**Palletizing robot arm with carton gripper**

**Who and why**
- Packing halls that stack heavy cartons by hand and lose people to back injuries.
- Sold by a specialist maker through dealers, who install it, fit other tools and service it on site.
- 400 a year.

**Goals**
- Carry 120 kg at the tool flange, gripper included, at 3,195 mm from the swing axis.
- Take two cartons at once: 20 kg each, 400 × 330 × 330 mm, always upright. Their taped tops must carry no weight.
- Stack six layers on a 144 mm pallet, with the tool flange's centre out to 2,400 mm from the swing axis at every layer.
- Serve pallets all round, with no dead sector.
- Half-turn with full load at full reach in 2.5 s or less.
- Need no more than 35 mm of room beside the last row.

**Safety**
- Cartons stay held, and the arm stays up, if power or air fails.
- An overrun of the swing at full speed must not damage the main structure.

**Site**
- Floor area of the fixed parts: 1,250 × 1,250 mm at most, anchored to concrete.
- Dust and hose water on the arm: IP65. Two shifts a day.
- The arm can be moved by a 2 t fork truck with forks 140 × 60 mm.

**Must fit**
- Pick station: cartons abreast, centres 348 mm apart, long side in the direction of the rollers. Gaps between rollers are 20 mm wide and 40 mm deep, at each carton's centreline and 89 mm to both sides.
- Tool flange to ISO 9409-1, 160 mm pitch circle, six M10.
- Supply: 400 V three-phase servo cabinet with 24 V, and air at 6 bar.

**Not included**
- Cabinet, conveyors and guarding.

## Design

**What the load leaves for the gripper**

Two cartons weigh 40 kg, so the gripper may weigh 80 kg. The flange carries 120 × 9.81 = 1,177 N. At full reach that is 3.35 kN m about a shoulder 2,845 mm behind it. Stiffness and drive torque both favour a light outer arm.

**Where the shoulder stands**

The shoulder is 350 mm out from the swing axis, the link arm 1,350 mm long, the forearm 1,220 mm, and the wrist puts the flange 280 mm further out. With the link arm 5° above level this gives 350 + 1,345 + 1,220 + 280 = 3,195 mm.

The gripper hangs the cartons' bottoms 571 mm below the flange, and the wrist axis is 250 mm above it. For the sixth layer the wrist axis must be 2,615 mm above the floor. An arm bolted to the floor, its shoulder at 675 mm, would place that layer only 2,316 mm out, so it loses. On a 1,150 mm pedestal the shoulder is at 1,825 mm. The top layer is then reached at about 3,075 mm and the bottom one at about 2,705 mm.

**Keeping the cartons upright**

Parallelogram rods would level the flange without a motor. But the forearm swings through 180° against the level wrist, and a rod pair has a dead point every 180°, so at best at both ends. A driven wrist axis, A5, does it instead. Load and wrist ask about 440 N m of it at rest; it gives 1,010 N m rated.

**Holding up the arm**

The arm's own weight adds an estimated 5 kN m at the shoulder, 8.3 kN m in all. A2 gives 4.77 kN m rated, so a bare motor drive fails. A counterbalance cylinder takes most of it. Its bore is 60 mm and its rod 32 mm, an annulus of 2,023 mm². Two 0.75 l accumulators, charged to 110 bar and filled to 120, are squeezed from 1.375 to 0.926 l over the 222 mm stroke, which gives 178 bar. That is 36 kN on a 194 mm lever, or 7.0 kN m. About 1.3 kN m is left for the motor.

**Five drives, two motors**

Each joint has a bought cycloidal reducer whose own bearings carry the link. The torques are motor torque × ratio × 0.82.

- A1, 212:1: 4,220 N m rated, 12,170 peak. The load alone is 120 × 3.195² = 1,225 kg m²; with the arm and the drive's own spinning parts I estimate 3,350. Peak torque gives 3.6 rad/s², so a half-turn at 124°/s takes 1.45 + 0.60 = 2.05 s.
- A2, 239:1: see above. Its 40 N m brake holds 9.6 kN m, enough even with the cylinder empty.
- A3, 224:1: 4,470 N m rated. Load 1,177 × 1.5 = 1,770 N m, plus an estimated 1,450 for forearm and wrist.
- A5, 124:1, as above, with 2,640 N m peak.
- A6, 90:1: 740 N m rated. Turning gripper and cartons, an estimated 15 kg m², at 16 rad/s² needs 240, but using the A5 motor again saves dealers a spare.

A1 and A6 are hollow, 90 and 58 mm clear. An offset gear stage moves their motors aside and lets cables through the middle.

**Castings that follow the load**

At 400 a year patterns for sand castings pay, and dies do not. Base, column and link arm are ductile iron for stiffness; forearm and wrist housing are A356, because their weight hangs furthest out. Cored, closed sections resist twist: the link arm is about 268 × 144 mm near its middle, with 13 mm walls. Casting asks for draft, core openings and raised bosses; the reducer and motor seats are then milled. In aluminium the reducers' case screws engage at least 2.5 diameters.

The pedestal is welded from S235: 150 × 150 × 6 mm legs 850 mm apart under two 30 mm top plates, whose seats are milled in one plane after welding. An emergency stop may tilt the foundation with 49 kN m, an estimate to be tested.

**A swing of more than a full turn**

No dead sector means 370° of travel, which a fixed stop cannot allow. A lug on the turning reducer case therefore pushes a solid dog round on a loose ring until it meets a buffer, 1° past each end. At full speed and full reach, arm, load and drive hold about 7.8 kJ. A soft steel cup behind the buffer folds at 130 kN over 47 mm and takes 6.1 kJ; the buffer takes 0.4. That stops the full load at full reach from up to 113°/s; from 124°/s about 1.3 kJ is left for the castings. The cup is then renewed.

**Gripping full cartons**

A suction head would hang 196 N on each taped top and let go as its vacuum leaks. I clamp the sides. A 50 mm cylinder with a 20 mm rod pulls 1,649 mm² × 0.6 MPa = 990 N. With rubber at an assumed friction of 0.6, two pads hold 1,190 N.

The pads press 244 mm below the guide rods. Two bushes on each rod, 152 mm apart, take 990 × 244 / 152 / 2 = 795 N each; they are rated at 980.

Hooks with three 12 mm fingers reach 30 mm under each carton through the roller gaps. Bistable valves keep their last position, pilot checks hold the air, and an end lock keeps each hook shut. A jaw needs 15 mm of plate, 5 of pad and 10 of release, 30 mm beside the last row.

The frame is aluminium plate and tube, laser-cut or sawn, with windows in the plates to stay at 80 kg.

**Cables and air**

The harness lies in a flat loop in the base, so that A1's turn spreads over 1.8 m of it. It rises through the hollow axis, passes below the counterbalance, and runs through the link arm and along the forearm. A6's turn is taken by a separate coiled lead in a cage under the flange. A dealer can change it with the gripper in place.

**Building and servicing it**

Base, column, link arm, forearm and wrist go together in that order, all but the base with their reducers already screwed on; each motor goes in from outside once its joint is closed. Then come harness, counterbalance, pedestal, zeroing and gripper. Every axis has a notch and a gauge pin for zeroing after a motor change.

**Check against the brief**

- 120 kg at 3,195 mm: met in reach and drive torque; the reducers' life over two shifts is to be worked out. Gripper and cartons use all of it, so the gripper's 80 kg is to be checked on the scales, with the rod locks named below.
- Two cartons, upright, tops free: met; weight and swing ask about 450 N of the pads' 1,190, and the gripper stays 46 mm above the tops.
- Six layers at 2,400 mm: met; 2,705 mm at the worst layer.
- All round: met, 370°.
- Half-turn: not shown yet. I estimate 2.05 s at peak torque, but the motor can't hold that torque right up to full speed. A mean of 57 % of it is enough for 2.5 s; its torque curve must show that it gives this. Motor heating over two shifts is to be tested.
- Room beside the last row: met, 30 mm.
- Power or air failure: the brakes are sized for it, A2's with 9.6 kN m against 8.3; to be tested. The cartons aren't safe yet: a hook reaches 30 mm under one end only, so once a clamp's trapped air leaks, its carton tips out. The clamp cylinders need rod locks, which the model lacks.
- Overrun: missed at full load and full reach, with 6.5 kJ of capacity against 7.8. Further in, or slower, it is to be tested. Before release A1's cups must grow longer and their abutments move back, so that they fold by 70 mm instead of 47: with the buffer 130 kN × 70 mm + 0.4 kJ = 9.5 kJ, a fifth above my estimate for a drive that no longer pushes. One still pushing at peak torque adds up to 12.17 kN m × 70 / 266 = 3.2 kJ, so the cabinet must cut it first. The model doesn't have this change yet: it still shows the shorter cups, which fold by 47 mm, and the abutments not yet moved back. A crush test must show that they still fold straight.
- Floor area: met, 1,130 × 1,130 mm. The M20 anchors' pull under the 49 kN m is to be worked out.
- IP65: to be tested.
- Fork truck: pockets of 160 × 76 mm fit. The arm is specified at 1,075 kg; my sum of its pieces is nearer 1,160. Both are under 2 t; balance on the forks to be tested.
- Pick station: met; the hooks' fingers stay 6 mm above the bottom of the gaps and 4 mm from the rollers.
- Tool flange: met, six M10 on a 160 mm circle. Supply: met, with 400 V motors, 24 V brakes and valves, and cylinders reckoned at 6 bar.
- 400 a year: five castings each, 2,000 a year, suit sand moulds; the machining hours are to be worked out.

Still open: the hooks dip 33 mm below the carton as they open, so they must open above the pallet, while only the pads hold; that too waits for the rod locks. The column's arm behind the counterbalance pin is thick and may shrink in casting, so the first ones get an ultrasonic check; if it finds pores, the mould needs chills there before release. One trade-off I accept: the gripper's frame bolts are held to 18 kN, for the sake of the mild steel sleeves under them.

design.py (build123d, millimetres) builds the pieces and their assembly, and ends with product, the parts list, where each made piece names the folder of its shop programs. Its other words: bodies: what moves as one, the first standing still; joins: how the copies of a body hold; joints: a tree, each at 0 in the pose drawn; stops: copies that meet at the end of a range; loops: pins that close a linkage; couples: gears, screws, belts and cables; followers: pushed along until they touch; springs: their two ends; order: each copy with the way it comes from, and how far; show: about six seconds of the product at work; stands: false if it is held, hung or bolted down; mounted: what a wall, door or bench holds; yearly: how many are made in a year; spec: the ratings, loads, sizes and flows of such a product; drives: what moves each axis; tools: tool points with their payload; harnesses: wires and cables with their ends, holds and runs, cut to length. Part 1 of 6:

FILE: design.py
"""Five-axis palletizing robot, 120 kg at 3195 mm, on its pedestal, with a twin side clamp for cartons.

Each link is drawn in its own frame: x forward along the link, y to the robot's left (the motor side), z up.
"""
import math
from bisect import bisect
from collections import namedtuple
from dataclasses import dataclass
from functools import cache
from itertools import accumulate

from build123d import *


# ---------------------------------------------------------------- axes and pose
PEDESTAL_H = 1150
SHOULDER_X, SHOULDER_Z = 350, 675
LINK_L, FORE_L = 1350, 1220
WRIST_X, FLANGE_Z = 280, -250
HEADING = 178  # the way the arm points, from +x; the base's front is at 270
LIFT = 35  # link arm above level
ELBOW = 105  # forearm below the link arm's line
TWIST = 2  # gripper on the flange

# ---------------------------------------------------------------- standards
PITCH = {3: 0.5, 4: 0.7, 5: 0.8, 6: 1, 8: 1.25, 10: 1.5, 12: 1.75, 16: 2, 20: 2.5, 24: 3}
CLEARANCE = {3: 3.4, 4: 4.5, 5: 5.5, 6: 6.6, 8: 9, 10: 11, 12: 13.5, 16: 17.5, 20: 22, 24: 28}
CAP_HEAD = {3: (5.5, 2.5), 4: (7, 3), 5: (8.5, 4), 6: (10, 5), 8: (13, 6), 10: (16, 8), 12: (18, 10), 16: (24, 14)}  # ISO 4762: head, key
STOCK = 4  # machining allowance on the castings
PILOT = 5  # depth of a centring recess
LEAD_IN = 0.8


def ring(across, count, first=0):
    """Points evenly spaced on a circle."""
    turns = [math.radians(first + 360 * k / count) for k in range(count)]
    return [(across / 2 * math.cos(t), across / 2 * math.sin(t)) for t in turns]


def grid(wide, high):
    return [(i * wide / 2, j * high / 2) for i in (-1, 1) for j in (-1, 1)]


def pair(apart):
    return [(-apart / 2, 0), (apart / 2, 0)]


def facing(way, x=0, y=0, z=0, turn=0):
    """A plane at a point that looks the given way."""
    normal = {"left": (0, 1, 0), "right": (0, -1, 0), "up": (0, 0, 1), "down": (0, 0, -1), "ahead": (1, 0, 0), "back": (-1, 0, 0)}[way]
    across = Vector(0, 1, 0) if normal[0] else Vector(1, 0, 0)
    return Plane((x, y, z), across.rotate(Axis((0, 0, 0), normal), turn), normal)


def tangent(radius, angle, y, way, x=0, z=0):
    """A plane on a circle about a crosswise axis, looking along that circle (way 1 or -1), or out from it (0)."""
    c, s = math.cos(math.radians(angle)), math.sin(math.radians(angle))
    return Plane((x + radius * c, y, z + radius * s), (0, 1, 0), (-way * s, 0, way * c) if way else (c, 0, s))


def sideways(radius, angle, y, way, x=0, z=0):
    """A plane on a circle about a crosswise axis, looking left (way 1) or right (-1); its x points out from the axis."""
    out = tangent(radius, angle, y, 0, x, z)
    return Plane(out.origin, out.z_dir, (0, way, 0))


def sector(r0, r1, a0, a1, x=0, y=0):
    """The corners of a block between two radii and two angles."""
    return [(x + u, y + v) for r, a in ((r0, a0), (r1, a0), (r1, a1), (r0, a1)) for u, v in ring(2 * r, 1, a)]


# ---------------------------------------------------------------- drives
@dataclass(frozen=True)
class Motor:
    """A servomotor with an IEC 60072 flange and a DIN 6885 key. Its flange lies on z = 0, the shaft points to -z."""
    square: float
    length: float
    spigot: float
    circle: float
    screw: int
    flange: float
    shaft: float
    shaft_l: float
    key: float
    centre_screw: int
    seal: tuple  # DIN 3760 shaft seal in the spigot's face, which keeps the reducer's oil out

    cap = property(lambda m: m.length - 36)  # where the resolver cap begins
    stator = property(lambda m: m.square - 30)
    rotor = property(lambda m: round(m.square * 0.5))
    stack = property(lambda m: (42, m.cap - 72))
    bearing = property(lambda m: (m.shaft + 3, 2 * m.shaft - 2, 14))
    sockets = property(lambda m: [Pos(m.square / 2, y, z) * Rot(0, 90, 0) for y, z in ((-19, m.cap - 20), (21, m.cap - 58))])


@dataclass(frozen=True)
class Reducer:
    """A two-stage cycloidal reducer with its own main bearings. The carrier's face lies on z = 0, the spur gears on top. Inner sizes"""
    carrier: float
    race: float
    body: float
    flange: float
    flange_z: tuple
    disc: float
    pins: int
    pin_circle: float
    pin: float
    throw: float
    crank: float
    module: float
    sun: int
    planet: int
    face: float
    bore: float
    case_screws: tuple  # thread, circle, count, first angle
    carrier_screws: tuple
    face_ring: float  # bore of the O-ring in the carrier's face, inside its screws

    height = property(lambda r: 28 + 4 * r.disc)
    crank_circle = property(lambda r: r.module * (r.sun + r.planet))
    bearing_z = property(lambda r: (22, r.height - 1 - r.disc))
    disc_z = property(lambda r: (24 + r.disc, 25 + 2 * r.disc))
    gear_z = property(lambda r: r.height + 2)
    journal = property(lambda r: r.crank / 2)
    eccentric = property(lambda r: r.crank * 0.75)
    ratio = property(lambda r: 1 + r.pins * r.planet / r.sun)  # case held, carrier turning


Hollow = namedtuple("Hollow", "tube bore bearing module wheel pinion face")  # a hollow axis: its tube, and the offset stage round it
Pinion = namedtuple("Pinion", "motor module teeth face reach screw")  # reach: from the motor's flange to the far end of the teeth

MAIN = Motor(190, 235, 180, 215, 12, 16, 32, 45, 10, 10, (35, 52, 7))
SMALL = Motor(126, 220, 110, 130, 8, 12, 22, 36, 6, 8, (25, 40, 7))
CASE_GAP = 8  # the case stands back from the carrier's face
RV = {
    "A1": Reducer(360, 396, 410, 480, (80, 136), 27, 52, 376, 12, 2.4, 52, 2, 64, 64, 16, 106, (16, 446, 18, 0), (16, 320, 18, 10), 109),
    "A2": Reducer(290, 322, 345, 405, (62, 90), 20, 52, 300, 10, 1.9, 48, 1.5, 20, 92, 14, 58, (12, 376, 24, 7.5), (12, 260, 16, 11.25), 200),
    "A3": Reducer(236, 262, 282, 328, (38, 62), 17, 52, 244, 8, 1.5, 40, 1.5, 17, 73, 14, 40, (10, 305, 24, 7.5), (12, 205, 18, 10), 178),
    "A5": Reducer(160, 178, 192, 232, (40, 58), 11, 40, 166, 6, 1.3, 24, 1, 22, 68, 10, 38, (8, 213, 12, 15), (10, 138, 8, 22.5), 95),
    "A6": Reducer(190, 212, 222, 256, (CASE_GAP, 68), 10, 52, 200, 6, 1.2, 24, 1, 80, 60, 10, 70, (8, 238, 8, 22.5), (8, 170, 12, 15), 74),
}
HOLLOW = {"A1": Hollow(100, 90, (120, 150, 16), 2, 144, 36, 20), "A6": Hollow(65, 58, (75, 95, 10), 2, 104, 46, 14)}
OFFSET = {axis: h.module * (h.wheel + h.pinion) / 2 for axis, h in HOLLOW.items()}
A1_MOTOR_ANGLE = 190
A1_MOTOR = ring(2 * OFFSET["A1"], 1, A1_MOTOR_ANGLE)[0]

# the faces on which carriers, cases and motors sit
BASE_H = 216
FOOT_Z = BASE_H + RV["A1"].height
A1_MOTOR_Z = 447
A2_CARRIER_Y, A2_MOTOR_Y = 0, 50
A2_CASE_Y = A2_CARRIER_Y - RV["A2"].flange_z[1]
A3_CARRIER_Y, A3_MOTOR_Y = -150, 120
A3_CASE_Y = A3_CARRIER_Y + RV["A3"].flange_z[1]
A5_CARRIER_Y, A5_MOTOR_Y = 85, 130
A5_CASE_Y = A5_CARRIER_Y - RV["A5"].flange_z[1]
FLANGE_T = 17
A6_CARRIER_Z, A6_MOTOR_Z = FLANGE_Z + FLANGE_T, -55
DRUM_Z = A6_CARRIER_Z + RV["A6"].height
PINION = {
    "A1": Pinion(MAIN, 2, HOLLOW["A1"].pinion, 22, 74, 35),
    "A2": Pinion(MAIN, 1.5, RV["A2"].sun, 17, 176, 150),
    "A3": Pinion(MAIN, 1.5, RV["A3"].sun, 17, 173, 150),
    "A5": Pinion(SMALL, 1, RV["A5"].sun, 12, 130, 110),
    "A6": Pinion(SMALL, 2, HOLLOW["A6"].pinion, 16, 97, 65),
}

# ---------------------------------------------------------------- features that the shop machines
Seat = namedtuple("Seat", "plane d high inner lead corner journal press", defaults=(STOCK + 1, 0, 0, 0, 0, False))  # a face or recess, square if it has a corner radius: its floor, and how high it is cleared
Holes = namedtuple("Holes", "plane spots d deep tap pitch thread sink ream", defaults=(0, 0, 0, None, False))


def tapped(plane, spots, size, thread, pitch=None, deep=None):
    pitch = pitch or PITCH[size]
    return Holes(plane, spots, round(size - pitch, 2), deep or thread + 3 * pitch, size, pitch, thread)


def through(plane, spots, size, deep, sink=0):
    """Clearance holes; with sink, counterbored for a cap head."""
    return Holes(plane, spots, CLEARANCE[size], deep, sink=(CAP_HEAD[size][0] + 2, sink) if sink else None)


def turned(outline, plane=Plane.XY, mode=Mode.ADD, rounds=()):
    """Revolves (radius, height) points about the plane's normal; rounds: (point number, radius)."""
    with BuildSketch(Plane(plane.origin, plane.x_dir, -plane.y_dir), mode=Mode.PRIVATE) as half:
        Polygon(*outline, align=None)
        for k, radius in rounds:
            fillet(half.vertices().sort_by_distance((*outline[k], 0))[0], radius)
    return revolve(half.sketch, Axis(plane.origin, plane.z_dir), mode=mode)


def drum(d, z0, z1, plane=Plane.XY, mode=Mode.ADD, bore=0, edge=0):
    """A cylinder or ring on the plane's normal, with chamfered outer edges."""
    rim = [(d / 2 - edge, z0), (d / 2, z0 + edge), (d / 2, z1 - edge), (d / 2 - edge, z1)] if edge else [(d / 2, z0), (d / 2, z1)]
    return turned([(bore / 2, z0), *rim, (bore / 2, z1)], plane, mode)


def boss(plane, d, deep, stock=STOCK):
    """A cast boss with draft, whose finished face is the plane."""
    return turned([(0, -deep), (d / 2 + 0.06 * (deep + stock), -deep), (d / 2, stock), (0, stock)], plane, rounds=() if stock else [(2, 3)])


def pad(plane, d, deep):
    """A small round pad, left as cast."""
    return turned([(0, -deep), (d / 2, -deep), (d / 2, 0), (0, 0)], plane, rounds=[(2, 4)])


def slab(outline, z0, z1, plane=Plane.XY, radius=0, mode=Mode.ADD, taper=0):
    """Extrudes a polygon with round corners; a point's third number is its own radius."""
    with BuildSketch(plane.offset(z0), mode=Mode.PRIVATE) as flat:
        Polygon(*[p[:2] for p in outline], align=None)
        for p in outline:
            if r := (p[2] if len(p) > 2 else radius):
                fillet(flat.vertices().sort_by_distance((*p[:2], 0))[0], r)
    return extrude(flat.sketch, abs(z1 - z0), dir=plane.z_dir * math.copysign(1, z1 - z0), taper=taper, mode=mode)


def box(x0, x1, y0, y1):
    return [(x0, y0), (x1, y0), (x1, y1), (x0, y1)]


def centred(wide, high):
    return box(-wide / 2, wide / 2, -high / 2, high / 2)


def cutters(f):
    """What a seat or a pattern of holes takes away."""
    if isinstance(f, Seat) and f.corner:
        return [slab(centred(f.d, f.d), 0, f.high, f.plane, f.corner, Mode.PRIVATE)]
    if isinstance(f, Seat):
        r = f.d / 2
        wall = [(r, f.lead - LEAD_IN), (r + LEAD_IN, f.lead), (r + LEAD_IN, f.high)] if f.lead else [(r, f.high)]
        return [turned([(f.journal / 2, 0), (r, 0), *wall, (f.journal / 2, f.high)], f.plane, Mode.PRIVATE)]
    wide, step = f.sink or (f.tap, f.thread)
    mouth = [(f.d / 2, -step), (wide / 2, -step), (wide / 2, 1)] if wide else [(f.d / 2, 1)]
    drill = turned([(0, -f.deep - 0.3 * f.d), (f.d / 2, -f.deep), *mouth, (0, 1)], mode=Mode.PRIVATE)
    return [place * drill for place in places(f)]


def machined(features):
    """Cuts seats and holes into the part being built."""
    add([cutter for f in features for cutter in cutters(f)], mode=Mode.SUBTRACT, clean=False)


def places(holes, lift=0):
    return [holes.plane.location * Pos(x, y, lift) for x, y in holes.spots]


def heads(frame, holes, lift=0):
    """Where the screws of these holes bear."""
    return [frame * place for place in places(holes, lift - (holes.sink[1] if holes.sink else 0))]


def threads(features):
    """The tapped holes among the features, as the parts list gives them."""
    return [{"male": False, "d": f.tap, "pitch": f.pitch, "from": list(a.position), "to": list(b.position)}
            for f in features if isinstance(f, Holes) and f.tap for a, b in zip(places(f), places(f, -f.thread))]


def stud(d, pitch, z0, z1, male=True):
    return [{"male": male, "d": d, "pitch": pitch, "from": [0, 0, z0], "to": [0, 0, z1]}]


# ---------------------------------------------------------------- sculpted bodies
def section(x, z0, z1, y0, y1, n, mid, slope):
    """A full oval across x, z0 to z1 high at the parting y = mid; both halves lean in by the draft."""
    z, half, edges = (z0 + z1) / 2, (z1 - z0) / 2, []
    for wide in (y1 - mid, y0 - mid):
        lean = min(slope * abs(wide), 0.6 * half)
        turns = [k * math.pi / 400 for k in range(401)]
        rise = [abs(math.sin(t)) ** (2 / n) if 0 < k < 400 else 0 for k, t in enumerate(turns)]
        fine = [Vector(x, mid + wide * r, z + (half - lean * r) * math.copysign(abs(math.cos(t)) ** (2 / n), math.cos(t))) for t, r in zip(turns, rise)]
        run = [0, *accumulate((b - a).length for a, b in zip(fine, fine[1:]))]
        spots = [(bisect(run, s := run[-1] * k / 12) - 1, s) for k in range(1, 12)]
        points = [fine[0], *(fine[i] + (fine[i + 1] - fine[i]) * ((s - run[i]) / (run[i + 1] - run[i])) for i, s in spots), fine[-1]]
        ways = [Vector(0, way * wide, -lean).normalized() * (run[-1] / 12) for way in (1, -1)]
        edges.append(Edge.make_spline(points, ways, parameters=list(range(13)), scale=False))
    return Wire(edges)


def barrel_end(row, depth, mid):
    """Rows that close an end as a barrel about the crosswise axis."""
    x, z0, z1, y0, y1, n = row
    z, out = (z0 + z1) / 2, []
    for f in (0.12, 0.2, 0.3, 0.4, 0.5, 0.6, 0.7, 0.8, 0.87, 0.93, 0.97, 0.99, 1):
        g = 1 - (1 - f) ** 4 * 1.3
        out.append((x + depth * (1 - math.sqrt(1 - f * f)), z + (z0 - z) * f, z + (z1 - z) * f, mid + (y0 - mid) * g, mid + (y1 - mid) * g, n))
    return out


def even(rows, count):
    """Rows at even steps, on curves that pass through the given ones without overshoot."""
    steps = [math.hypot(b[0] - a[0], max(abs(v - u) for u, v in zip(a[1:5], b[1:5]))) for a, b in zip(rows, rows[1:])]
    rates = [[(v - u) / h for u, v in zip(a, b)] for a, b, h in zip(rows, rows[1:], steps)]
    slopes = [rates[0], *([2 * p * q / (p + q) if p * q > 0 else 0 for p, q in zip(a, b)] for a, b in zip(rates, rates[1:])), rates[-1]]
    out = []
    for i in range(count):
        s, k = i * sum(steps) / (count - 1), 0
        while k < len(steps) - 1 and s > steps[k]:
            s, k = s - steps[k], k + 1
        t, h = s / steps[k], steps[k]
        out.append([(1 + 2 * t) * (1 - t) ** 2 * a + t * (1 - t) ** 2 * h * p + t * t * (3 - 2 * t) * b + t * t * (t - 1) * h * q
                    for a, b, p, q in zip(rows[k], rows[k + 1], slopes[k], slopes[k + 1])])
    return out


def lofted(rows, mid, wall=0, start=0, end=0, count=24, draft=2):
    """A smooth solid along x through rows (x, z0, z1, y0, y1, fullness); with wall, the room inside it."""
    rows = [(x, z0 + wall, z1 - wall, y0 + wall, y1 - wall, n) for x, z0, z1, y0, y1, n in rows]
    if start:
        rows = barrel_end(rows[0], start, mid) + rows[1:]
    if end:
        rows = rows[:-1] + barrel_end(rows[-1], -end, mid)[::-1]
    return Solid.make_loft([section(*row, mid, math.tan(math.radians(draft))) for row in even(rows, count)])


def egg(long, wide, plane, mode=Mode.ADD):
    """A spheroid on the plane's x axis, by its two half sizes."""
    with BuildSketch(plane, mode=Mode.PRIVATE) as half:
        Ellipse(long, wide)
        split(half.sketch_local, Plane.XZ)
    return revolve(half.sketch, Axis(plane.origin, plane.x_dir), mode=mode)


def teardrop(r0, r1, apart, plane):
    """Two circles and their tangents; the second lies along the plane's x."""
    s = (r0 - r1) / apart
    c = math.sqrt(1 - s * s)
    with BuildSketch(plane, mode=Mode.PRIVATE) as drop:
        with BuildLine():
            ThreePointArc((r0 * s, r0 * c), (-r0, 0), (r0 * s, -r0 * c))
            Line((r0 * s, -r0 * c), (apart + r1 * s, -r1 * c))
            ThreePointArc((apart + r1 * s, -r1 * c), (apart + r1, 0), (apart + r1 * s, r1 * c))
            Line((apart + r1 * s, r1 * c), (r0 * s, r0 * c))
        make_face()
    return drop.sketch


SIDE = Plane.XZ  # side views are sketched here; its height runs to the robot's right
Clamp = namedtuple("Clamp", "group bore wide high pitch screw")  # cable clamps, DIN 3015-1
CONDUIT_CLAMP, TRUNK_CLAMP, LIGHT_CLAMP, CLAMP_L = Clamp(5, 42, 71, 58, 52, 50), Clamp(4, 32, 59, 42, 40, 40), Clamp(2, 16, 42, 33, 26, 30), 30
CORD, GROOVE = 2, (2.7, 1.5)  # the O-rings of the oil rooms, and the width and depth of their grooves: a quarter squeezed
PLUG_THREAD = dict(size=16, thread=14, pitch=1.5)  # oil plugs, DIN 906
TUBE_SEAL = 20, 10  # a cable tube's lip seal: how much wider than the tube, and its width
# Zeroing: the probe is screwed on a cartridge in one link, and pushes its pin onto the next link, where a notch passes under it. Insides
GAUGE_LUG, GAUGE_GAP, GAUGE_THREAD, NOTCH_D = 16, 8, (10, 1), 8
ZERO_BOSS, ZERO_FACE = 21, 28  # cartridge and notch pin sit on spot faces, milled to 0.1 from their link's joint face
BUFFER_H = 22
# End stops of A1 and A2. A buffer takes a slow touch. In an overrun at speed a soft steel cup behind it folds, at a steady 130 kN, and is then renewed.
CUP_D, CUP_WALL, CUP_FLOOR, CUP_STUD, CUP_LID = 40, 4, 5, (16, 20), 3
CUP_L = {"A1": 82, "A2": 60}  # they fold by 47 and 32 mm, which takes 6.1 and 4.2 kJ; the buffer adds 0.4


def gauge_thread(plane):
    return tapped(plane, [(0, 0)], GAUGE_THREAD[0], GAUGE_LUG + 2, GAUGE_THREAD[1])


def notch_hole(plane):
    return Holes(plane, [(0, 0)], NOTCH_D, 11, ream=True)


def zero_boss(plane):
    boss(plane, ZERO_BOSS, 6)


def zero_faces(*planes):
    return [Seat(plane, ZERO_FACE) for plane in planes]


def gauge_lug(plane, *root):
    """The lug for a cartridge; root: its section toward the axis, from the lug's face round to its back."""
    slab([(15, -GAUGE_LUG, 3), (15, 0, 3), *root], -17, 17, Plane(plane.origin, plane.x_dir, -plane.y_dir))
    zero_boss(plane)


def tube_seal(axis):
    return HOLLOW[axis].tube, HOLLOW[axis].tube + TUBE_SEAL[0], TUBE_SEAL[1]


RING_PRESS = 0.03  # a bearing's outer ring in an N7 seat


def gear_steps(axis):
    """The bore over a centre gear, as (diameter, depth): for its upper bearing, clear of that one's inner ring, and for the tube's seal."""
    _, outside, wide = HOLLOW[axis].bearing
    return [(outside - RING_PRESS, wide), (outside - 7, wide + 2), (tube_seal(axis)[1], wide + 2 + TUBE_SEAL[1])]


def gear_seats(roof, axis):
    """Cut in one set-up with the seat of the reducer's case."""
    return [Seat(roof.offset(-deep), d, deep + 1, d - 3 * STOCK, deep * (k == 0), press=k == 0) for k, (d, deep) in enumerate(gear_steps(axis))]


def gear_core(roof, axis):
    for d, deep in gear_steps(axis):
        drum(d - 2 * STOCK, STOCK - deep, 1, roof)


def clamp_holes(plane, clamp=CONDUIT_CLAMP):
    """A clamp's cable runs along the plane's x."""
    return tapped(plane, [(0, -clamp.pitch / 2), (0, clamp.pitch / 2)], 6, 13)


def motor_seat(plane, motor, face, bore, corner=0):
    return [Seat(plane, face, inner=bore, corner=corner), Seat(plane.offset(-PILOT), motor.spigot, PILOT + 1, bore, PILOT),
            tapped(plane, ring(motor.circle, 4, 45), motor.screw, 2 * motor.screw + 5)]


def case_seat(plane, rv, face, room, soft=False):
    """soft: in aluminium, where the screws engage 2.5 diameters or more."""
    size, circle, count, first = rv.case_screws
    deep = max(rv.height - rv.flange_z[1], PILOT) + 1
    return [Seat(plane, face, inner=room), Seat(plane.offset(-deep), rv.body, deep + 1, room, deep), tapped(plane, ring(circle, count, first), size, 3 * size + 1 if soft else 2 * size + 2)]


def carrier_seat(plane, rv, face, bore):
    return [Seat(plane.offset(PILOT), face, inner=bore), Seat(plane, rv.carrier, PILOT + 1, bore, PILOT)]


def carrier_holes(plane, rv, wall, sink=0):
    size, circle, count, first = rv.carrier_screws
    return through(plane, ring(circle, count, first), size, wall + 1, sink)


# ---------------------------------------------------------------- base
BASE_PLAN = [(385, -300), (385, 300), (250, 415), (-250, 415), (-385, 300), (-385, -300), (-250, -415), (250, -415)]
BASE_BOLTS = [*grid(640, 600), *grid(450, 740)]
# A round pin locates it on the pedestal
BASE_DOWELS, DOWEL_D, DOWEL_PLAY, DOWEL_SHANK = [(360, 215), (-360, -215)], 20, 0.05, 16
DOWEL_DEEP = 26
SKIRT_Z, BOLT_SEAT_Z, DECK_Z = (10, 36), 47, 184
FORK_X, FORK_W, FORK_Z, FORK_WALL = 282, 160, (92, 168), 15
HUMP_W, HUMP_Y, HUMP_H = 280, (300, 410), 305  # the connector housing at the back
BASE_PANEL = facing("left", 0, HUMP_Y[1], 165)
BASE_CLAMP = facing("right", 55, -206, 137, turn=20)  # on a lug under the deck; its screws look out of the hand hole
BASE_BOLT_HOLES = through(facing("up", z=BOLT_SEAT_Z), BASE_BOLTS, 24, BOLT_SEAT_Z + 1)
A1_CARRIER_HOLES = carrier_holes(facing("down", z=DECK_Z), RV["A1"], BASE_H - DECK_Z, sink=2)
TOOLING_HOLES = Holes(facing("up", z=SKIRT_Z[1]), [*grid(546, 674), *grid(330, 790), *grid(736, 548)], 7, 27)  # hold it on the mill
PANEL_SPOTS, PANEL_OPENING = [*grid(236, 230), *pair(236), (0, -115), (0, 115)], (centred(HUMP_W - 66, 206), 15)
# The room behind the panel is shut by a cast wall, which the cables pass through rubber entries
WALL_Y = HUMP_Y[0], HUMP_Y[0] + 18
Entry = namedtuple("Entry", "plane d bore")
ENTRIES = {name: Entry(facing("left", x, WALL_Y[1], z), d, bore)
           for name, x, z, d, bore in (("Motor", 0, 108, 63, 30), ("Data", -50, 163, 16, 5.2), ("Tool", 0, 163, 16, 6.5), ("Air", 50, 163, 16, 8))}
FLOOR_PLAN, FLOOR_T = [(sx * x, sy * y) for sx, sy in ((1, 1), (-1, 1), (-1, -1), (1, -1)) for x, y in [(383, 152), (130, 405)][::sx * sy]], 2  # the trunk's loop glides on it
FLOOR_HOLES = through(facing("down"), [*grid(744, 280), *grid(242, 788)], 5, FLOOR_T + 1)
# A lug on the A1 case takes a dog along on its drag ring, until the dog meets a buffer, 1 degree past each end of the 370.
# The blow goes straight through the solid dog, whose foot is shut in under the case's skirt. Sizes
A1_STOP_R, A1_LUG, DOG_LEAD, DRAG_AT = 268, 10, 14.5, 100  # the dog runs so far ahead of the lug
DRAG = 6 + DOG_LEAD
JOURNAL_D, DRAG_D, DRAG_Z, DRAG_T = 414, 472, 208, 25
DOG_L, DOG_H, DOG_RADII = 70, 70, (220, 244, 290)  # its foot, its inner and its outer face
CUP_R, CUP_Z, CUP_TILT, BUFFER_TIP = 266, 225, 6, 8.5  # a cup stands square to the dog half way through its stroke
BASE_CUPS = [Plane(Rot(0, 0, DRAG_AT + way * (DRAG + CUP_TILT)) * Plane((CUP_R, way * (BUFFER_TIP + BUFFER_H + CUP_LID + CUP_L["A1"]), CUP_Z), (1, 0, 0), (0, -way, 0)).location) for way in (1, -1)]
ABUTMENT_T = 45
ABUTMENT = [(-44, 0, 4), (24, 0, 3), (24, ABUTMENT_T, 8), (-20, ABUTMENT_T, 10), (-62, 80, 10), (-89, 61, 8)]  # out from the cup's foot, and back
A1_NOTCH = facing("up", *ring(2 * A1_STOP_R, 1, DRAG_AT + 180)[0], 240, DRAG_AT + 180)
A1_GAUGE = facing("up", *ring(2 * A1_STOP_R, 1, A1_LUG)[0], A1_NOTCH.origin.Z + GAUGE_GAP + GAUGE_LUG - BASE_H, A1_LUG)  # on the reducer's case
TUBE_COLLAR = 6, 16  # height, and how much wider than its tube
A1_DRAIN = tapped(facing("down"), [(0, 110)], **PLUG_THREAD, deep=RV["A1"].disc_z[0])  # in the carrier, reached through the hand hole
BASE_EARTH = tapped(facing("left", 82, WALL_Y[1], 187), [(0, 0)], 6, 12)  # on a bare spot face
BASE_CUTS = [
    *[Seat(facing("down", x, y), 84) for x, y in BASE_BOLTS],
    *[Seat(facing("up", x, y, BOLT_SEAT_Z), 60) for x, y in BASE_BOLTS],
    *carrier_seat(facing("up", z=BASE_H), RV["A1"], 430, 90),
    Seat(facing("up", z=BASE_H - TUBE_COLLAR[0]), HOLLOW["A1"].tube + TUBE_COLLAR[1], TUBE_COLLAR[0] + 1, 90, TUBE_COLLAR[0]),
    Seat(facing("up", z=DECK_Z - 1), HOLLOW["A1"].tube + 2, 32, 90),
    *[Seat(facing("down", x, y, BASE_BOLT_HOLES.deep), BASE_BOLT_HOLES.d, BASE_BOLT_HOLES.deep + 1) for x, y in BASE_BOLTS],
    *[Seat(facing("down", x, y), 52) for x, y in BASE_DOWELS], *[Seat(facing("down", x, y, DOWEL_DEEP), DOWEL_D, DOWEL_DEEP + 1, 0, DOWEL_DEEP) for x, y in BASE_DOWELS],
    A1_CARRIER_HOLES, Holes(facing("down", z=DECK_Z), A1_DRAIN.spots, 24, BASE_H - DECK_Z + 1), BASE_EARTH,
    clamp_holes(BASE_CLAMP, TRUNK_CLAMP), tapped(facing("down", z=SKIRT_Z[0]), FLOOR_HOLES.spots, 5, 12),
    Seat(BASE_PANEL, 266, corner=16), tapped(BASE_PANEL, PANEL_SPOTS, 6, 12), Seat(BASE_EARTH.plane, 30),
    *[Seat(e.plane, e.d + 14) for e in ENTRIES.values()], *[Holes(e.plane, [(0, 0)], e.d, 19) if e.d < 25 else Seat(e.plane.offset(-19), e.d, 20, 50, 19) for e in ENTRIES.values()],
    Seat(facing("up", z=DRAG_Z), DRAG_D + 14, 18, journal=JOURNAL_D), *zero_faces(A1_NOTCH), notch_hole(A1_NOTCH),
    *[tapped(Plane(plane.offset(-ABUTMENT_T).origin, z_dir=-plane.z_dir), [(0, 0)], CUP_STUD[0], ABUTMENT_T + 5) for plane in BASE_CUPS],
]


@cache
def base_skin():
    with BuildPart() as part:
        turned([(0, 20), (380, 20), (379, 40), (272, 204), (241, 205), (238, DRAG_Z + STOCK), (212, DRAG_Z + STOCK), (211, BASE_H + PILOT + STOCK), (0, BASE_H + PILOT + STOCK)], rounds=[(3, 30)])
        for way in ("ahead", "back"):
            with BuildPart(mode=Mode.PRIVATE) as pocket:
                top = FORK_Z[1] + FORK_WALL + 3
                slab([(-268, 15), (268, 15), (155, top, 25), (-155, top, 25)], 150, 400, Plane.YZ)
                slab(box(0, FORK_X + FORK_W / 2 + FORK_WALL + 2, -300, 300), 0, BASE_H, mode=Mode.INTERSECT, taper=1.2)
                fillet(pocket.faces().sort_by(Axis.X)[-1].edges().filter_by_position(Axis.Z, 20, top + 1), 8)
            add(pocket.part, rotation=(0, 0, 180 * (way == "back")))
        slab(box(-HUMP_W / 2, HUMP_W / 2, *HUMP_Y), 15, HUMP_H, radius=12)
        fillet(part.edges().group_by(Axis.Z)[-1], 10)
        slab(box(-HUMP_W / 2 + 5, HUMP_W / 2 - 5, 200, HUMP_Y[0] + 20), 15, 196)
        with BuildPart() as skirt:
            slab(BASE_PLAN, *SKIRT_Z, radius=60, taper=3)
            fillet(skirt.edges().group_by(Axis.Z)[-1], 3)
        for x, y in BASE_BOLTS:
            boss(facing("down", x, y), 76, 15)
            boss(facing("up", x, y, BOLT_SEAT_Z), 52, 14)
        for x, y in BASE_DOWELS:
            boss(facing("down", x, y), 42, 15)
        slab(centred(260, 254), -5, STOCK, BASE_PANEL, radius=14)
        for plane, way in zip(BASE_CUPS, (1, -1)):
            slab([(x, way * y, r) for x, y, r in ABUTMENT], -118, 19, Plane(plane.origin, plane.x_dir, (0, 0, 1)))
        zero_boss(A1_NOTCH)
        brow = sector(248, 296, 252, 288)  # over the hand hole; it carries the A1 notch
        slab([*brow[:2], (0, -302, 250), *brow[2:], (0, -256, 200)], 160, A1_NOTCH.origin.Z, radius=12, taper=3)
    return part.part


@cache
def base_rooms():
    with BuildPart() as part:
        turned([(0, -20), (379, -20), (377, 18), (269, DECK_Z), (46, DECK_Z), (45, BASE_H + 40), (0, BASE_H + 40)], rounds=[(3, 15)])
        slab(box(-HUMP_W / 2 + 30, HUMP_W / 2 - 30, 240, HUMP_Y[1] - 22), -20, DECK_Z - 8, radius=10)
        slab(centred(HUMP_W - 38, 234), WALL_Y[0] - HUMP_Y[1], 30, BASE_PANEL, radius=25, mode=Mode.SUBTRACT)
        with BuildPart():
            slab(PANEL_OPENING[0], WALL_Y[1] - STOCK - HUMP_Y[1], 30, BASE_PANEL, PANEL_OPENING[1])
            for plane, d in [(BASE_EARTH.plane, 16), *[e[:2] for e in ENTRIES.values()]]:
                drum(d + 10, -STOCK - 1, STOCK, plane, Mode.SUBTRACT)
        drum(ENTRIES["Motor"].d - 2 * STOCK, -25, 10, ENTRIES["Motor"].plane)
        slab(box(-96, 96, 100, DECK_Z - 4), 200, 400, SIDE, radius=22)  # hand hole at the front
        for x in (-FORK_X, FORK_X):
            slab(box(x - FORK_W / 2 - 14, x + FORK_W / 2 + 14, FORK_Z[0] - 14, BASE_H), -400, 400, SIDE, radius=25, mode=Mode.SUBTRACT)
            slab(box(x - FORK_W / 2, x + FORK_W / 2, *FORK_Z), -320, 320, SIDE, radius=16)
        slab([(-34, 55), (-24, -34, 10), (26, -34, 10), (36, 55)], -22, 0, facing("right", *BASE_CLAMP.origin), mode=Mode.SUBTRACT)
    return part.part


def casting(skin, rooms, cuts):
    with BuildPart() as part:
        add(skin)
        add(rooms, mode=Mode.SUBTRACT)
        machined(cuts)
    return part.part


def make_base():
    return casting(base_skin(), base_rooms(), [*BASE_CUTS, TOOLING_HOLES])


def make_base_floor():
    return plate(FLOOR_PLAN, FLOOR_T, [FLOOR_HOLES], BOX_CORNER)


def make_drag_ring():
    """It turns, greased, on the base's journal, and the skirt of the A1 case keeps it down."""
    with BuildPart() as part:
        with BuildSketch():
            Circle(DRAG_D / 2)
            Circle(JOURNAL_D / 2 + 0.3, mode=Mode.SUBTRACT)
            with Locations((DOG_RADII[0], 0)):  # the dog is let into it, and welded in the two upright corners at the rim, clear of base and case
                Rectangle(DOG_L, DOG_L + 0.4, align=(Align.MIN, Align.CENTER), mode=Mode.SUBTRACT)
        extrude(amount=DRAG_T)
    return part.part


DOG_FOOT, DOG_PLAN = (box(r, DOG_RADII[2], -DOG_L / 2, DOG_L / 2) for r in DOG_RADII[:2])


def make_stop_dog():
    with BuildPart() as part:
        slab(DOG_FOOT, 0, DRAG_T)
        slab(DOG_PLAN, DRAG_T, DOG_H)
    return part.part


# ---------------------------------------------------------------- column
CHEEK_AT, CHEEK_TILT, CHEEK_HALF = (230, 20, 612), 30, (378, 240)
CHEEK = Plane(CHEEK_AT, Vector(1, 0, 0).rotate(Axis.Y, -CHEEK_TILT), Vector(0, 0, 1).rotate(Axis.Y, -CHEEK_TILT))
CHEEK_BACK_Y, COLUMN_WALL, FOOT_TOP = -40, 16, 424
PIVOT_X, PIVOT_Z, BALANCE_Y = -450, 612, -258  # the counterbalance's rear pin, and the plane it works in
OUTRIGGER_Y = -154, 100
OUTRIGGER = [(60, 385), (60, 740), (-115, 682, 450), (-700, 682, 70), (-226, 385)]  # its back sweeps up into the cheek
NECK = [(380, 0, 0, 236, 236), (415, 6, 2, 229, 224), (455, 36, 10, 222, 212), (495, 92, 17, 236, 210), (545, 160, 20, 250, 208)]  # z, centre, half sizes
FEED_RIB = [(250, 410), (420, 410), (420, 510), (345, 510)]  # in the cheek; through it a riser on the foot feeds the A2 flange
OUTRIGGER_WINDOW = [(-78, 622, 10), (-340, 600, 22), (-348, 556, 22), (-280, 506, 30), (-140, 506, 10)]
Pivot = namedtuple("Pivot", "pin seat groove span eye reach")  # a pin, its bearing's seat, the DIN 472 groove, the width over both spacers, and the eye's radius and length
REAR, AHEAD = Pivot(40, 80, 83.5, 50, 52, 60), Pivot(35, 72, 75, 74, 45, 70)
PIVOT_FACE = facing("right", PIVOT_X, BALANCE_Y + REAR.span / 2, PIVOT_Z)
PIN_SEAT, PIN_WEB = 70, 22
A1_MOTOR_FACE = facing("up", *A1_MOTOR, A1_MOTOR_Z)
A2_MOTOR_FACE = facing("left", SHOULDER_X, A2_MOTOR_Y, SHOULDER_Z)
A2_CARRIER_FACE = facing("right", SHOULDER_X, A2_CARRIER_Y, SHOULDER_Z)
A2_CARRIER_HOLES = carrier_holes(A2_MOTOR_FACE, RV["A2"], A2_MOTOR_Y - A2_CARRIER_Y)
COLUMN_CLAMP = facing("right", -135, OUTRIGGER_Y[0], 560)
RESOLVER_CLAMP = facing("right", -225, OUTRIGGER_Y[0], 474)
LOOP_BRACKET = facing("right", -288, OUTRIGGER_Y[0], 492)
BRACKET_PITCH = 26
UNDERSIDE = (Vector(OUTRIGGER[-2][0], 0, OUTRIGGER[-2][1]) - Vector(OUTRIGGER[-1][0], 0, OUTRIGGER[-1][1])).normalized()
BOX_SEAT = Plane(Vector(OUTRIGGER[-1][0], -10, OUTRIGGER[-1][1]) + UNDERSIDE * 195, UNDERSIDE, UNDERSIDE.cross(Vector(0, 1, 0)))
BOX_FEET = grid(110, 150)
A1_ROOM = 48
A1_ROOF, A1_BOSS = facing("down", z=FOOT_Z + A1_ROOM), (186, FOOT_TOP - 10, FOOT_TOP + 13)  # round the centre gear's upper bearing
A1_GEAR_SEATS = gear_seats(A1_ROOF, "A1")
STOP_Y, STOP_RADII, SHOULDER_STOP = -120, (290, 250), (205, 243)  # where the link arm's buffers meet the cups, leaning back and forward
COLUMN_CUPS = [tangent(r, angle, STOP_Y, way, SHOULDER_X, SHOULDER_Z).offset(-CUP_L["A2"] - CUP_LID) for r, angle, way in zip(STOP_RADII, SHOULDER_STOP, (-1, 1))]
STOP_BLOCK = [(p.X, p.Z, r) for plane, corners in zip(COLUMN_CUPS, (((-78, 5), (30, 10)), ((-80, 0), (38, 5)))) for y, r in corners for p in [plane.from_local_coords((0, y))]]
COLUMN_PLUGS = [facing("up", 30, -172, FOOT_TOP + 4), tangent(224, 90, 25, 0, SHOULDER_X, SHOULDER_Z), tangent(230, -67.5, 25, 0, SHOULDER_X, SHOULDER_Z)]
A2_ZERO, A2_NOTCH_AT, A2_GAUGE_R, A2_NOTCH_Y = 105, 250, 260, -93  # zeroed at this lift
A2_GAUGE = sideways(A2_GAUGE_R, A2_NOTCH_AT + A2_ZERO, A2_NOTCH_Y + GAUGE_GAP + GAUGE_LUG, 1, SHOULDER_X, SHOULDER_Z)
CHEEK_PAD, CHEEK_PAD_SIZE = Plane((31, 219, 572), (1, 0.5, 0), (-0.5, 1, 0.1)), (52, 24)  # milled flat for the screws' heads
CHEEK_SCREWS = tapped(CHEEK_PAD, pair(28), 8, 12)  # blank off threads for accessories
RATING_PLATE = Plane((72, 231, 630), (1, 0.38, 0), Vector(1, 0.38, 0).cross(Vector(0, 0.27, -1)))
COLUMN_CUTS = [
    *case_seat(facing("down", z=FOOT_Z), RV["A1"], 500, 390),
    *motor_seat(A1_MOTOR_FACE, MAIN, MAIN.square + 8, 80, 25),
    *A1_GEAR_SEATS, *[tapped(plane, [(0, 0)], CUP_STUD[0], CUP_STUD[1] + 4) for plane in COLUMN_CUPS],
    *carrier_seat(A2_CARRIER_FACE, RV["A2"], 340, 156), *motor_seat(A2_MOTOR_FACE, MAIN, 296, 156), A2_CARRIER_HOLES,
    Seat(PIVOT_FACE, 100), Seat(PIVOT_FACE.offset(-PIN_SEAT), REAR.pin, PIN_SEAT + 1, 0, PIN_SEAT),
    clamp_holes(COLUMN_CLAMP, TRUNK_CLAMP), clamp_holes(RESOLVER_CLAMP, LIGHT_CLAMP), tapped(LOOP_BRACKET, pair(BRACKET_PITCH), 8, 14), tapped(BOX_SEAT, BOX_FEET, 6, 15),
    *[tapped(plane, [(0, 0)], **PLUG_THREAD, deep=deep) for plane, deep in zip(COLUMN_PLUGS, (32, 144, 144))],
    *zero_faces(A2_GAUGE), gauge_thread(A2_GAUGE), CHEEK_SCREWS,
]


def motor_recess(wall=0):
    """The two ends of the recess for the A2 motor."""
    return [teardrop(r + wall, r + wall - 34, 58, facing("left", SHOULDER_X, y, SHOULDER_Z, turn=148)) for r, y in ((160, A2_MOTOR_Y - 2 - wall), (168, 290))]


@cache
def column_skin(pad_stock=0):
    with BuildPart() as part:
        egg(*CHEEK_HALF, CHEEK)
        split(bisect_by=facing("left", y=CHEEK_BACK_Y))
        fillet(part.faces().filter_by(GeomType.PLANE).edges(), 12)
        turned([(0, 300), (238, 300), (238, 398), (190, FOOT_TOP), (0, FOOT_TOP)], facing("up", turn=200), rounds=[(2, 25), (3, 40)])
        with BuildPart() as outrigger:
            slab(OUTRIGGER, -OUTRIGGER_Y[1], -OUTRIGGER_Y[0], SIDE)
            fillet([e for f in outrigger.faces().filter_by(Axis.Y) for e in f.edges() if e.center().X < 50 and e.center().Z > 400], 16)
            slab([(-92, -170), (100, -170), (100, -20), (20, -20), (-92, -70, 40)], FOOT_TOP - 44, 750, mode=Mode.SUBTRACT)
            slab([(-80, 600), (-80, 700), (-215, 700)], 100, 170, SIDE, mode=Mode.SUBTRACT)
        turned([(0, -90), (66, -90), (58, -20), (44, STOCK), (0, STOCK)], PIVOT_FACE, rounds=[(2, 20)])
        with BuildPart():  # the cheek flows down into the foot
            for z, x, y, *halves in NECK:
                with BuildSketch(facing("up", x, y, z, turn=-90)):
                    Ellipse(*halves[::-1])
            loft()
            split(bisect_by=facing("left", y=CHEEK_BACK_Y + 14))
        for x, y in ring(MAIN.circle, 4, 45)[1:3]:  # bosses under the A1 motor's rear screws
            boss(facing("down", A1_MOTOR[0] + x, A1_MOTOR[1] + y, 398), 30, 25, 0)
        split(bisect_by=facing("up", z=FOOT_Z - STOCK))
        slab([*STOP_BLOCK[:2], (66, STOP_BLOCK[2][1]), *STOP_BLOCK[2:]], 20, -STOP_Y + 24, SIDE)  # stands on the foot, against the cheek
        drum(*A1_BOSS, edge=3)
        for plane in COLUMN_PLUGS:
            boss(plane, 34, 25, 0)
        slab(centred(*CHEEK_PAD_SIZE), -14, pad_stock, CHEEK_PAD, radius=11)
        for turn, wide in ((141, 110), (-44, 80)):  # flat pads on the foot
            slab(centred(wide, 34), -30, 0, Plane(Rot(0, 0, turn) * facing("ahead", 242, z=379).location), radius=6)
        gauge_lug(A2_GAUGE, (-18, 0, 5), (-26, 55, 30), (-50, 95), (-70, 95), (-70, 35), (-48, 27, 5), (-48, -GAUGE_LUG, 3))
        slab(centred(104, 74), -16, 0, RATING_PLATE, radius=8)
    return part.part


@cache
def column_rooms():
    with BuildPart() as part:
        egg(CHEEK_HALF[0] - COLUMN_WALL, CHEEK_HALF[1] - COLUMN_WALL - 6, CHEEK)
        slab([(-200, FOOT_TOP + 1), (385, FOOT_TOP + 1), (385, 560), (215, 900), (-200, 900)], -300, -CHEEK_BACK_Y - COLUMN_WALL, SIDE, mode=Mode.INTERSECT)
        drum(390, -70, 60, A2_CARRIER_FACE, Mode.SUBTRACT)
        slab(FEED_RIB, -A2_MOTOR_Y, -CHEEK_BACK_Y, SIDE, mode=Mode.SUBTRACT)
        loft(motor_recess(COLUMN_WALL), mode=Mode.SUBTRACT)
        with BuildPart():
            loft(motor_recess())
            turned([(0, -5), (146, -5), (144, STOCK), (0, STOCK)], A2_MOTOR_FACE, Mode.SUBTRACT)
        turned([(0, -60), (84, -60), (84, PILOT + STOCK), (164, PILOT + STOCK), (166, 2), (177, 2), (179, 70), (0, 70)], A2_CARRIER_FACE)
        slab(box(62, 140, 580, 720), 100, 230, Plane.YZ, radius=25)  # cable way to the A2 motor
        slab(box(-85, 48, A1_MOTOR_Z + 6, 668), -20, 90, SIDE, radius=30)  # cable way out of the cheek
        slab([(-108, -108), (150, -108, 10), (140, 45), (108, 55, 10), (108, 108), (-108, 108)], -2, 300, A1_MOTOR_FACE, radius=28)
        slab([(-240, 456), (-240, 664), (-392, 664), (-392, 575), (-444, 549), (-298, 456)], -OUTRIGGER_Y[1] + 18, -OUTRIGGER_Y[0] - 22, SIDE, radius=10)
        slab(OUTRIGGER_WINDOW, -OUTRIGGER_Y[1] - 12, -50, SIDE)
        drum(*A1_BOSS, mode=Mode.SUBTRACT, edge=3)
        turned([(0, -30), (201, -30), (199, A1_ROOM), (54, A1_ROOM), (54, 130), (0, 130)], facing("up", z=FOOT_Z), rounds=[(2, 6)])
        gear_core(A1_ROOF, "A1")
        drum(84, FOOT_Z + 14 - A1_MOTOR_Z, 10, A1_MOTOR_FACE)
        turned([(0, 30), (11, 30), (11, -PIN_SEAT - PIN_WEB), (27, -PIN_SEAT - PIN_WEB), (42, -120), (42, -285), (25, -298), (25, -310), (37, -312), (40, -350), (0, -350)], PIVOT_FACE)
        with BuildPart(mode=Mode.SUBTRACT):  # pad under the A1 motor
            slab(centred(MAIN.square + 4, MAIN.square + 4), -30, STOCK, A1_MOTOR_FACE, radius=39)
            drum(84, -40, 20, A1_MOTOR_FACE, Mode.SUBTRACT)
    return part.part


def make_column():
    return casting(column_skin(), column_rooms(), COLUMN_CUTS)


# ---------------------------------------------------------------- link arm
LINK_PARTING, LINK_WALL = -200, 13
LINK_ROWS = [
    (-40, -196, 180, -312, -128, 5), (100, -192, 180, -314, -130, 5), (230, -168, 166, -311, -140, 5), (380, -150, 143, -306, -150, 5),
    (600, -138, 130, -299, -155, 4.5), (900, -127, 130, -293, -156, 4.5), (1170, -134, 144, -288, -154, 5), (LINK_L + 156, -156, 156, -285, -152, 5),
]
LINK_CROWN = [(1080, 330), (1080, 297), (1200, 282, 500), (1530, 205), (1530, 330)]  # the outer face falls toward the elbow
LEVER, EAR_R, EAR_T, EAR_GAP = 200, 46, 26, 76
POCKET_Y = -180
A2_CASE_FACE = facing("left", y=A2_CASE_Y)
A3_CARRIER_FACE = facing("left", LINK_L, A3_CARRIER_Y)
POCKET_FLOOR = facing("right", LINK_L, POCKET_Y)
A3_CARRIER_HOLES = carrier_holes(POCKET_FLOOR, RV["A3"], A3_CARRIER_Y - POCKET_Y, sink=2)
EAR_FACE = facing("right", 0, BALANCE_Y - EAR_GAP / 2 - EAR_T, LEVER)
KEEPER_CIRCLE = 52
TONGUE_SEAT = facing("right", 10, -200, 0)  # carries a cable clamp into the arm
TONGUE_SPOTS = [(0, -20), (0, 20)]
ELBOW_CLAMP = facing("right", LINK_L - 160, -198, 0)
CORE_HOLE_X = 896
LINK_BUFFERS = [tangent(STOP_RADII[0], SHOULDER_STOP[0] - 146, STOP_Y, 1), tangent(STOP_RADII[1], SHOULDER_STOP[1] + 2, STOP_Y, -1)]
ELBOW_STOP_R, ELBOW_STOP = 222, (165, 178)
A2_NOTCH, A3_NOTCH = sideways(A2_GAUGE_R, A2_NOTCH_AT, A2_NOTCH_Y, 1), sideways(ELBOW_STOP_R, sum(ELBOW_STOP) / 2, -100, 1, LINK_L)
FLUTE, FLUTE_HALF = Plane((590, -333, 10), (1, 0.028, 0), (0, 0, -1)), (456, 45)  # a long hollow in the outer face
LINK_PADS = [facing("right", 460 + x, -313, 8 + z) for x, z in grid(150, 130)]  # for a user's hose pack
LINK_PLUGS = [facing("right", x, -166, z) for x, z in ((-70, 90), (-100, -60))]

LIFTING_THREAD = tapped(facing("left", 245, -112, 10), [(0, 0)], 16, 22)  # for an eye bolt; a screw blanks it off
LINK_CUTS = [
    *case_seat(A2_CASE_FACE, RV["A2"], 420, 320), *carrier_seat(A3_CARRIER_FACE, RV["A3"], 290, 160), A3_CARRIER_HOLES,
    Seat(EAR_FACE, 80), Holes(EAR_FACE, [(0, 0)], AHEAD.pin, 2 * EAR_T + EAR_GAP + 4, ream=True), tapped(EAR_FACE, ring(KEEPER_CIRCLE, 4, 45), 6, 12),
    tapped(TONGUE_SEAT, TONGUE_SPOTS, 8, 14), clamp_holes(ELBOW_CLAMP), *zero_faces(A2_NOTCH, A3_NOTCH), notch_hole(A2_NOTCH), notch_hole(A3_NOTCH),
    *[tapped(plane, [(0, 0)], 10, 18) for plane in LINK_BUFFERS], *[tapped(plane, [(0, 0)], **PLUG_THREAD, deep=36) for plane in LINK_PLUGS],
    Seat(LIFTING_THREAD.plane, 38), LIFTING_THREAD,
]


def lug(plane, reach, wide=50, tip=44, root=92):
    """A stop lug behind a buffer's face, thickening toward the axis: 230 MPa at the root while a cup folds."""
    inward = -math.copysign(1, plane.y_dir.dot(plane.origin))
    slab([(inward * reach, 0), (-inward * 28, 0, 6), (-inward * 28, -tip, 14), (inward * reach, -root)], -wide / 2, wide / 2, Plane(plane.origin, plane.y_dir, plane.x_dir))


@cache
def link_skin():
    with BuildPart() as part:
        add(lofted(LINK_ROWS, LINK_PARTING, end=156, count=40))
        slab([(x, -y, *r) for x, y, *r in LINK_CROWN], -200, 200, mode=Mode.SUBTRACT)
        turned([(0, STOCK), (204, STOCK), (207, -52), (170, -66), (0, -72)], facing("left", y=A2_CASE_Y, turn=180), rounds=[(2, 12)])
        boss(A3_CARRIER_FACE.offset(PILOT), 276, 30)
        with BuildPart() as ear:
            slab([(-EAR_R, 120), (300, 120), (300, 135), (150, 176, 300), (-EAR_R, 283, EAR_R)], -BALANCE_Y - EAR_GAP / 2 - EAR_T, -EAR_FACE.origin.Y - 2, SIDE)
            fillet([e for f in ear.faces().filter_by(Axis.Y) for e in f.edges() if e.center().Z > 130], 6)
            slab([(45, -322), (310, -262), (310, -330), (45, -330)], 100, 300, mode=Mode.SUBTRACT)  # it runs out into the arm
        boss(EAR_FACE, 70, 10)
        egg(*FLUTE_HALF, FLUTE, Mode.SUBTRACT)
        for x, y, slope in ((1020, -287, 0.05), (185, -308, -0.04)):  # shallow steps beyond its ends
            slab(box(0, 130, -58, 58), 0, 12, Plane((x, y, 5), (-slope, -slope ** 2, 0), (slope, -1, 0)), 16, Mode.SUBTRACT, -20)
        for plane in LINK_PADS:
            pad(plane, 25, 25)
        for plane, reach in zip(LINK_BUFFERS, (120, 80)):
            lug(plane, reach)
        slab(sector(195, 250, *ELBOW_STOP, LINK_L), -A3_NOTCH.origin.Y, 170, SIDE, radius=6)
        zero_boss(A2_NOTCH)
        zero_boss(A3_NOTCH)
        boss(LIFTING_THREAD.plane, 34, 34, STOCK)
        for plane in LINK_PLUGS:
            boss(plane, 34, 15, 0)
    return part.part


@cache
def link_rooms():
    with BuildPart() as part:
        add(lofted([(-70, *LINK_ROWS[0][1:]), *LINK_ROWS[1:-1]], LINK_PARTING, LINK_WALL))
        split(bisect_by=facing("right", y=-166.5))
        egg(*[half + LINK_WALL for half in FLUTE_HALF], FLUTE, Mode.SUBTRACT)
        slab([(x, LINK_WALL - y, *r) for x, y, *r in LINK_CROWN], -200, 200, mode=Mode.SUBTRACT)
        slab([(-80, 128), (130, 128), (260, 200), (-80, 200)], 150, 330, SIDE, mode=Mode.SUBTRACT)  # solid behind the ears
        with BuildSketch(SIDE.offset(168)):  # the arch at the foot
            with Locations((-112, -25)):
                Circle(168)
        extrude(amount=180)
        loft([teardrop(r, r - 46, 150, facing("right", LINK_L, y, turn=180)) for r, y in ((121, POCKET_Y), (128, -320))])
        slab([(-70, 150), (60, 150, 20), (200, 200), (200, 300), (-70, 300)], -BALANCE_Y - EAR_GAP / 2, -BALANCE_Y + EAR_GAP / 2, SIDE)
        drum(52, -60, 30, facing("left", CORE_HOLE_X, -156))
        turned([(0, -45), (46, -45), (38, 0), (0, 0)], TONGUE_SEAT, Mode.SUBTRACT)
        turned([(0, -43), (41, -43), (36, 0), (0, 0)], ELBOW_CLAMP, Mode.SUBTRACT)
        turned([(0, 30), (165, 30), (162, -44), (0, -52)], A2_CASE_FACE, rounds=[(2, 6)])  # gear room of A2
        turned([(0, 30), (84, 30), (82, -6), (0, -6)], A3_CARRIER_FACE)
    return part.part


def make_link_arm():
    return casting(link_skin(), link_rooms(), LINK_CUTS)


# ---------------------------------------------------------------- forearm
FORE_PARTING, FORE_WALL = -40, 16
FORE_ROWS = [
    (-20, -150, 158, -84, 96, 3.5), (110, -150, 173, -86, 112, 3.5), (240, -135, 169, -94, 108, 3.5), (500, -114, 141, -116, 66, 3.5),
    (800, -106, 114, -126, 28, 3.5), (1020, -108, 104, -128, 16, 3.5), (FORE_L + 126, -126, 126, -118, 14, 3.5),
]
FORE_RIB = [(235, -12, 20, -10, 104, 2), (300, -18, 26, -10, 111, 2), (560, -10, 18, -10, 65, 2), (670, -3, 11, -10, 38, 2)]
A3_CASE_FACE = facing("right", y=A3_CASE_Y)
A3_MOTOR_FACE = facing("left", y=A3_MOTOR_Y)
A5_CASE_FACE = facing("left", FORE_L, A5_CASE_Y)
FORE_BRACKET = facing("right", 270, -104, 75, turn=180)
FORE_CLAMPS = [facing("right", 660, -129, -15), facing("right", 900, -134, -30)]
BRANCH_CLAMP = facing("up", 360, -20, 165, turn=90)
FORE_BUFFERS = [tangent(ELBOW_STOP_R, ELBOW_STOP[0] - 8, STOP_Y, 1), tangent(ELBOW_STOP_R, ELBOW_STOP[1] + 155 + 8, STOP_Y, -1)]
FORE_PLUGS = [tangent(180, 190, -5, 0), tangent(180, -100, -5, 0), facing("right", FORE_L - 10, -120, -62), facing("right", FORE_L + 50, -118, 40)]
A3_ZERO = 90  # zeroed at this elbow
A3_GAUGE = sideways(ELBOW_STOP_R, sum(ELBOW_STOP) / 2 + A3_ZERO, A3_NOTCH.origin.Y + GAUGE_GAP + GAUGE_LUG, 1)
WRIST_STOP_R, WRIST_STOP, WRIST_STOP_Y, A5_RANGE = 148, (-82, -66), 18, (-50, 130)  # a block on the wrist, between two buffers
A5_GAUGE = sideways(WRIST_STOP_R, sum(WRIST_STOP) / 2, WRIST_STOP_Y - GAUGE_GAP - GAUGE_LUG, -1, FORE_L)
TIP_BUFFERS = [tangent(WRIST_STOP_R, side + turn - 10 * way, WRIST_STOP_Y + 17, way, FORE_L) for side, turn, way in zip(WRIST_STOP, A5_RANGE, (1, -1))]
CORE_PLUG, CORE_PLUG_D = facing("right", 330, -99, -30), 56
FORE_PADS = [facing("right", x, y, z) for x, y in ((548, -126), (985, -134)) for z in (-30, 68)]  # for a user's hose pack
LOAD_PAD = tangent(262, 143, -20, 0)  # for a supplementary load
FORE_CUTS = [
    *case_seat(A3_CASE_FACE, RV["A3"], 346, 250, True), *motor_seat(A3_MOTOR_FACE, MAIN, 270, 110), *case_seat(A5_CASE_FACE, RV["A5"], 250, 164, True),
    tapped(FORE_BRACKET, pair(BRACKET_PITCH), 8, 14), *map(clamp_holes, FORE_CLAMPS), clamp_holes(BRANCH_CLAMP, LIGHT_CLAMP), tapped(LOAD_PAD, pair(44), 10, 20),
    *[tapped(plane, [(0, 0)], 10, 20) for plane in FORE_BUFFERS + TIP_BUFFERS], *zero_faces(A3_GAUGE, A5_GAUGE), gauge_thread(A3_GAUGE), gauge_thread(A5_GAUGE),
    *[tapped(plane, [(0, 0)], **PLUG_THREAD, deep=66) for plane in FORE_PLUGS],
]
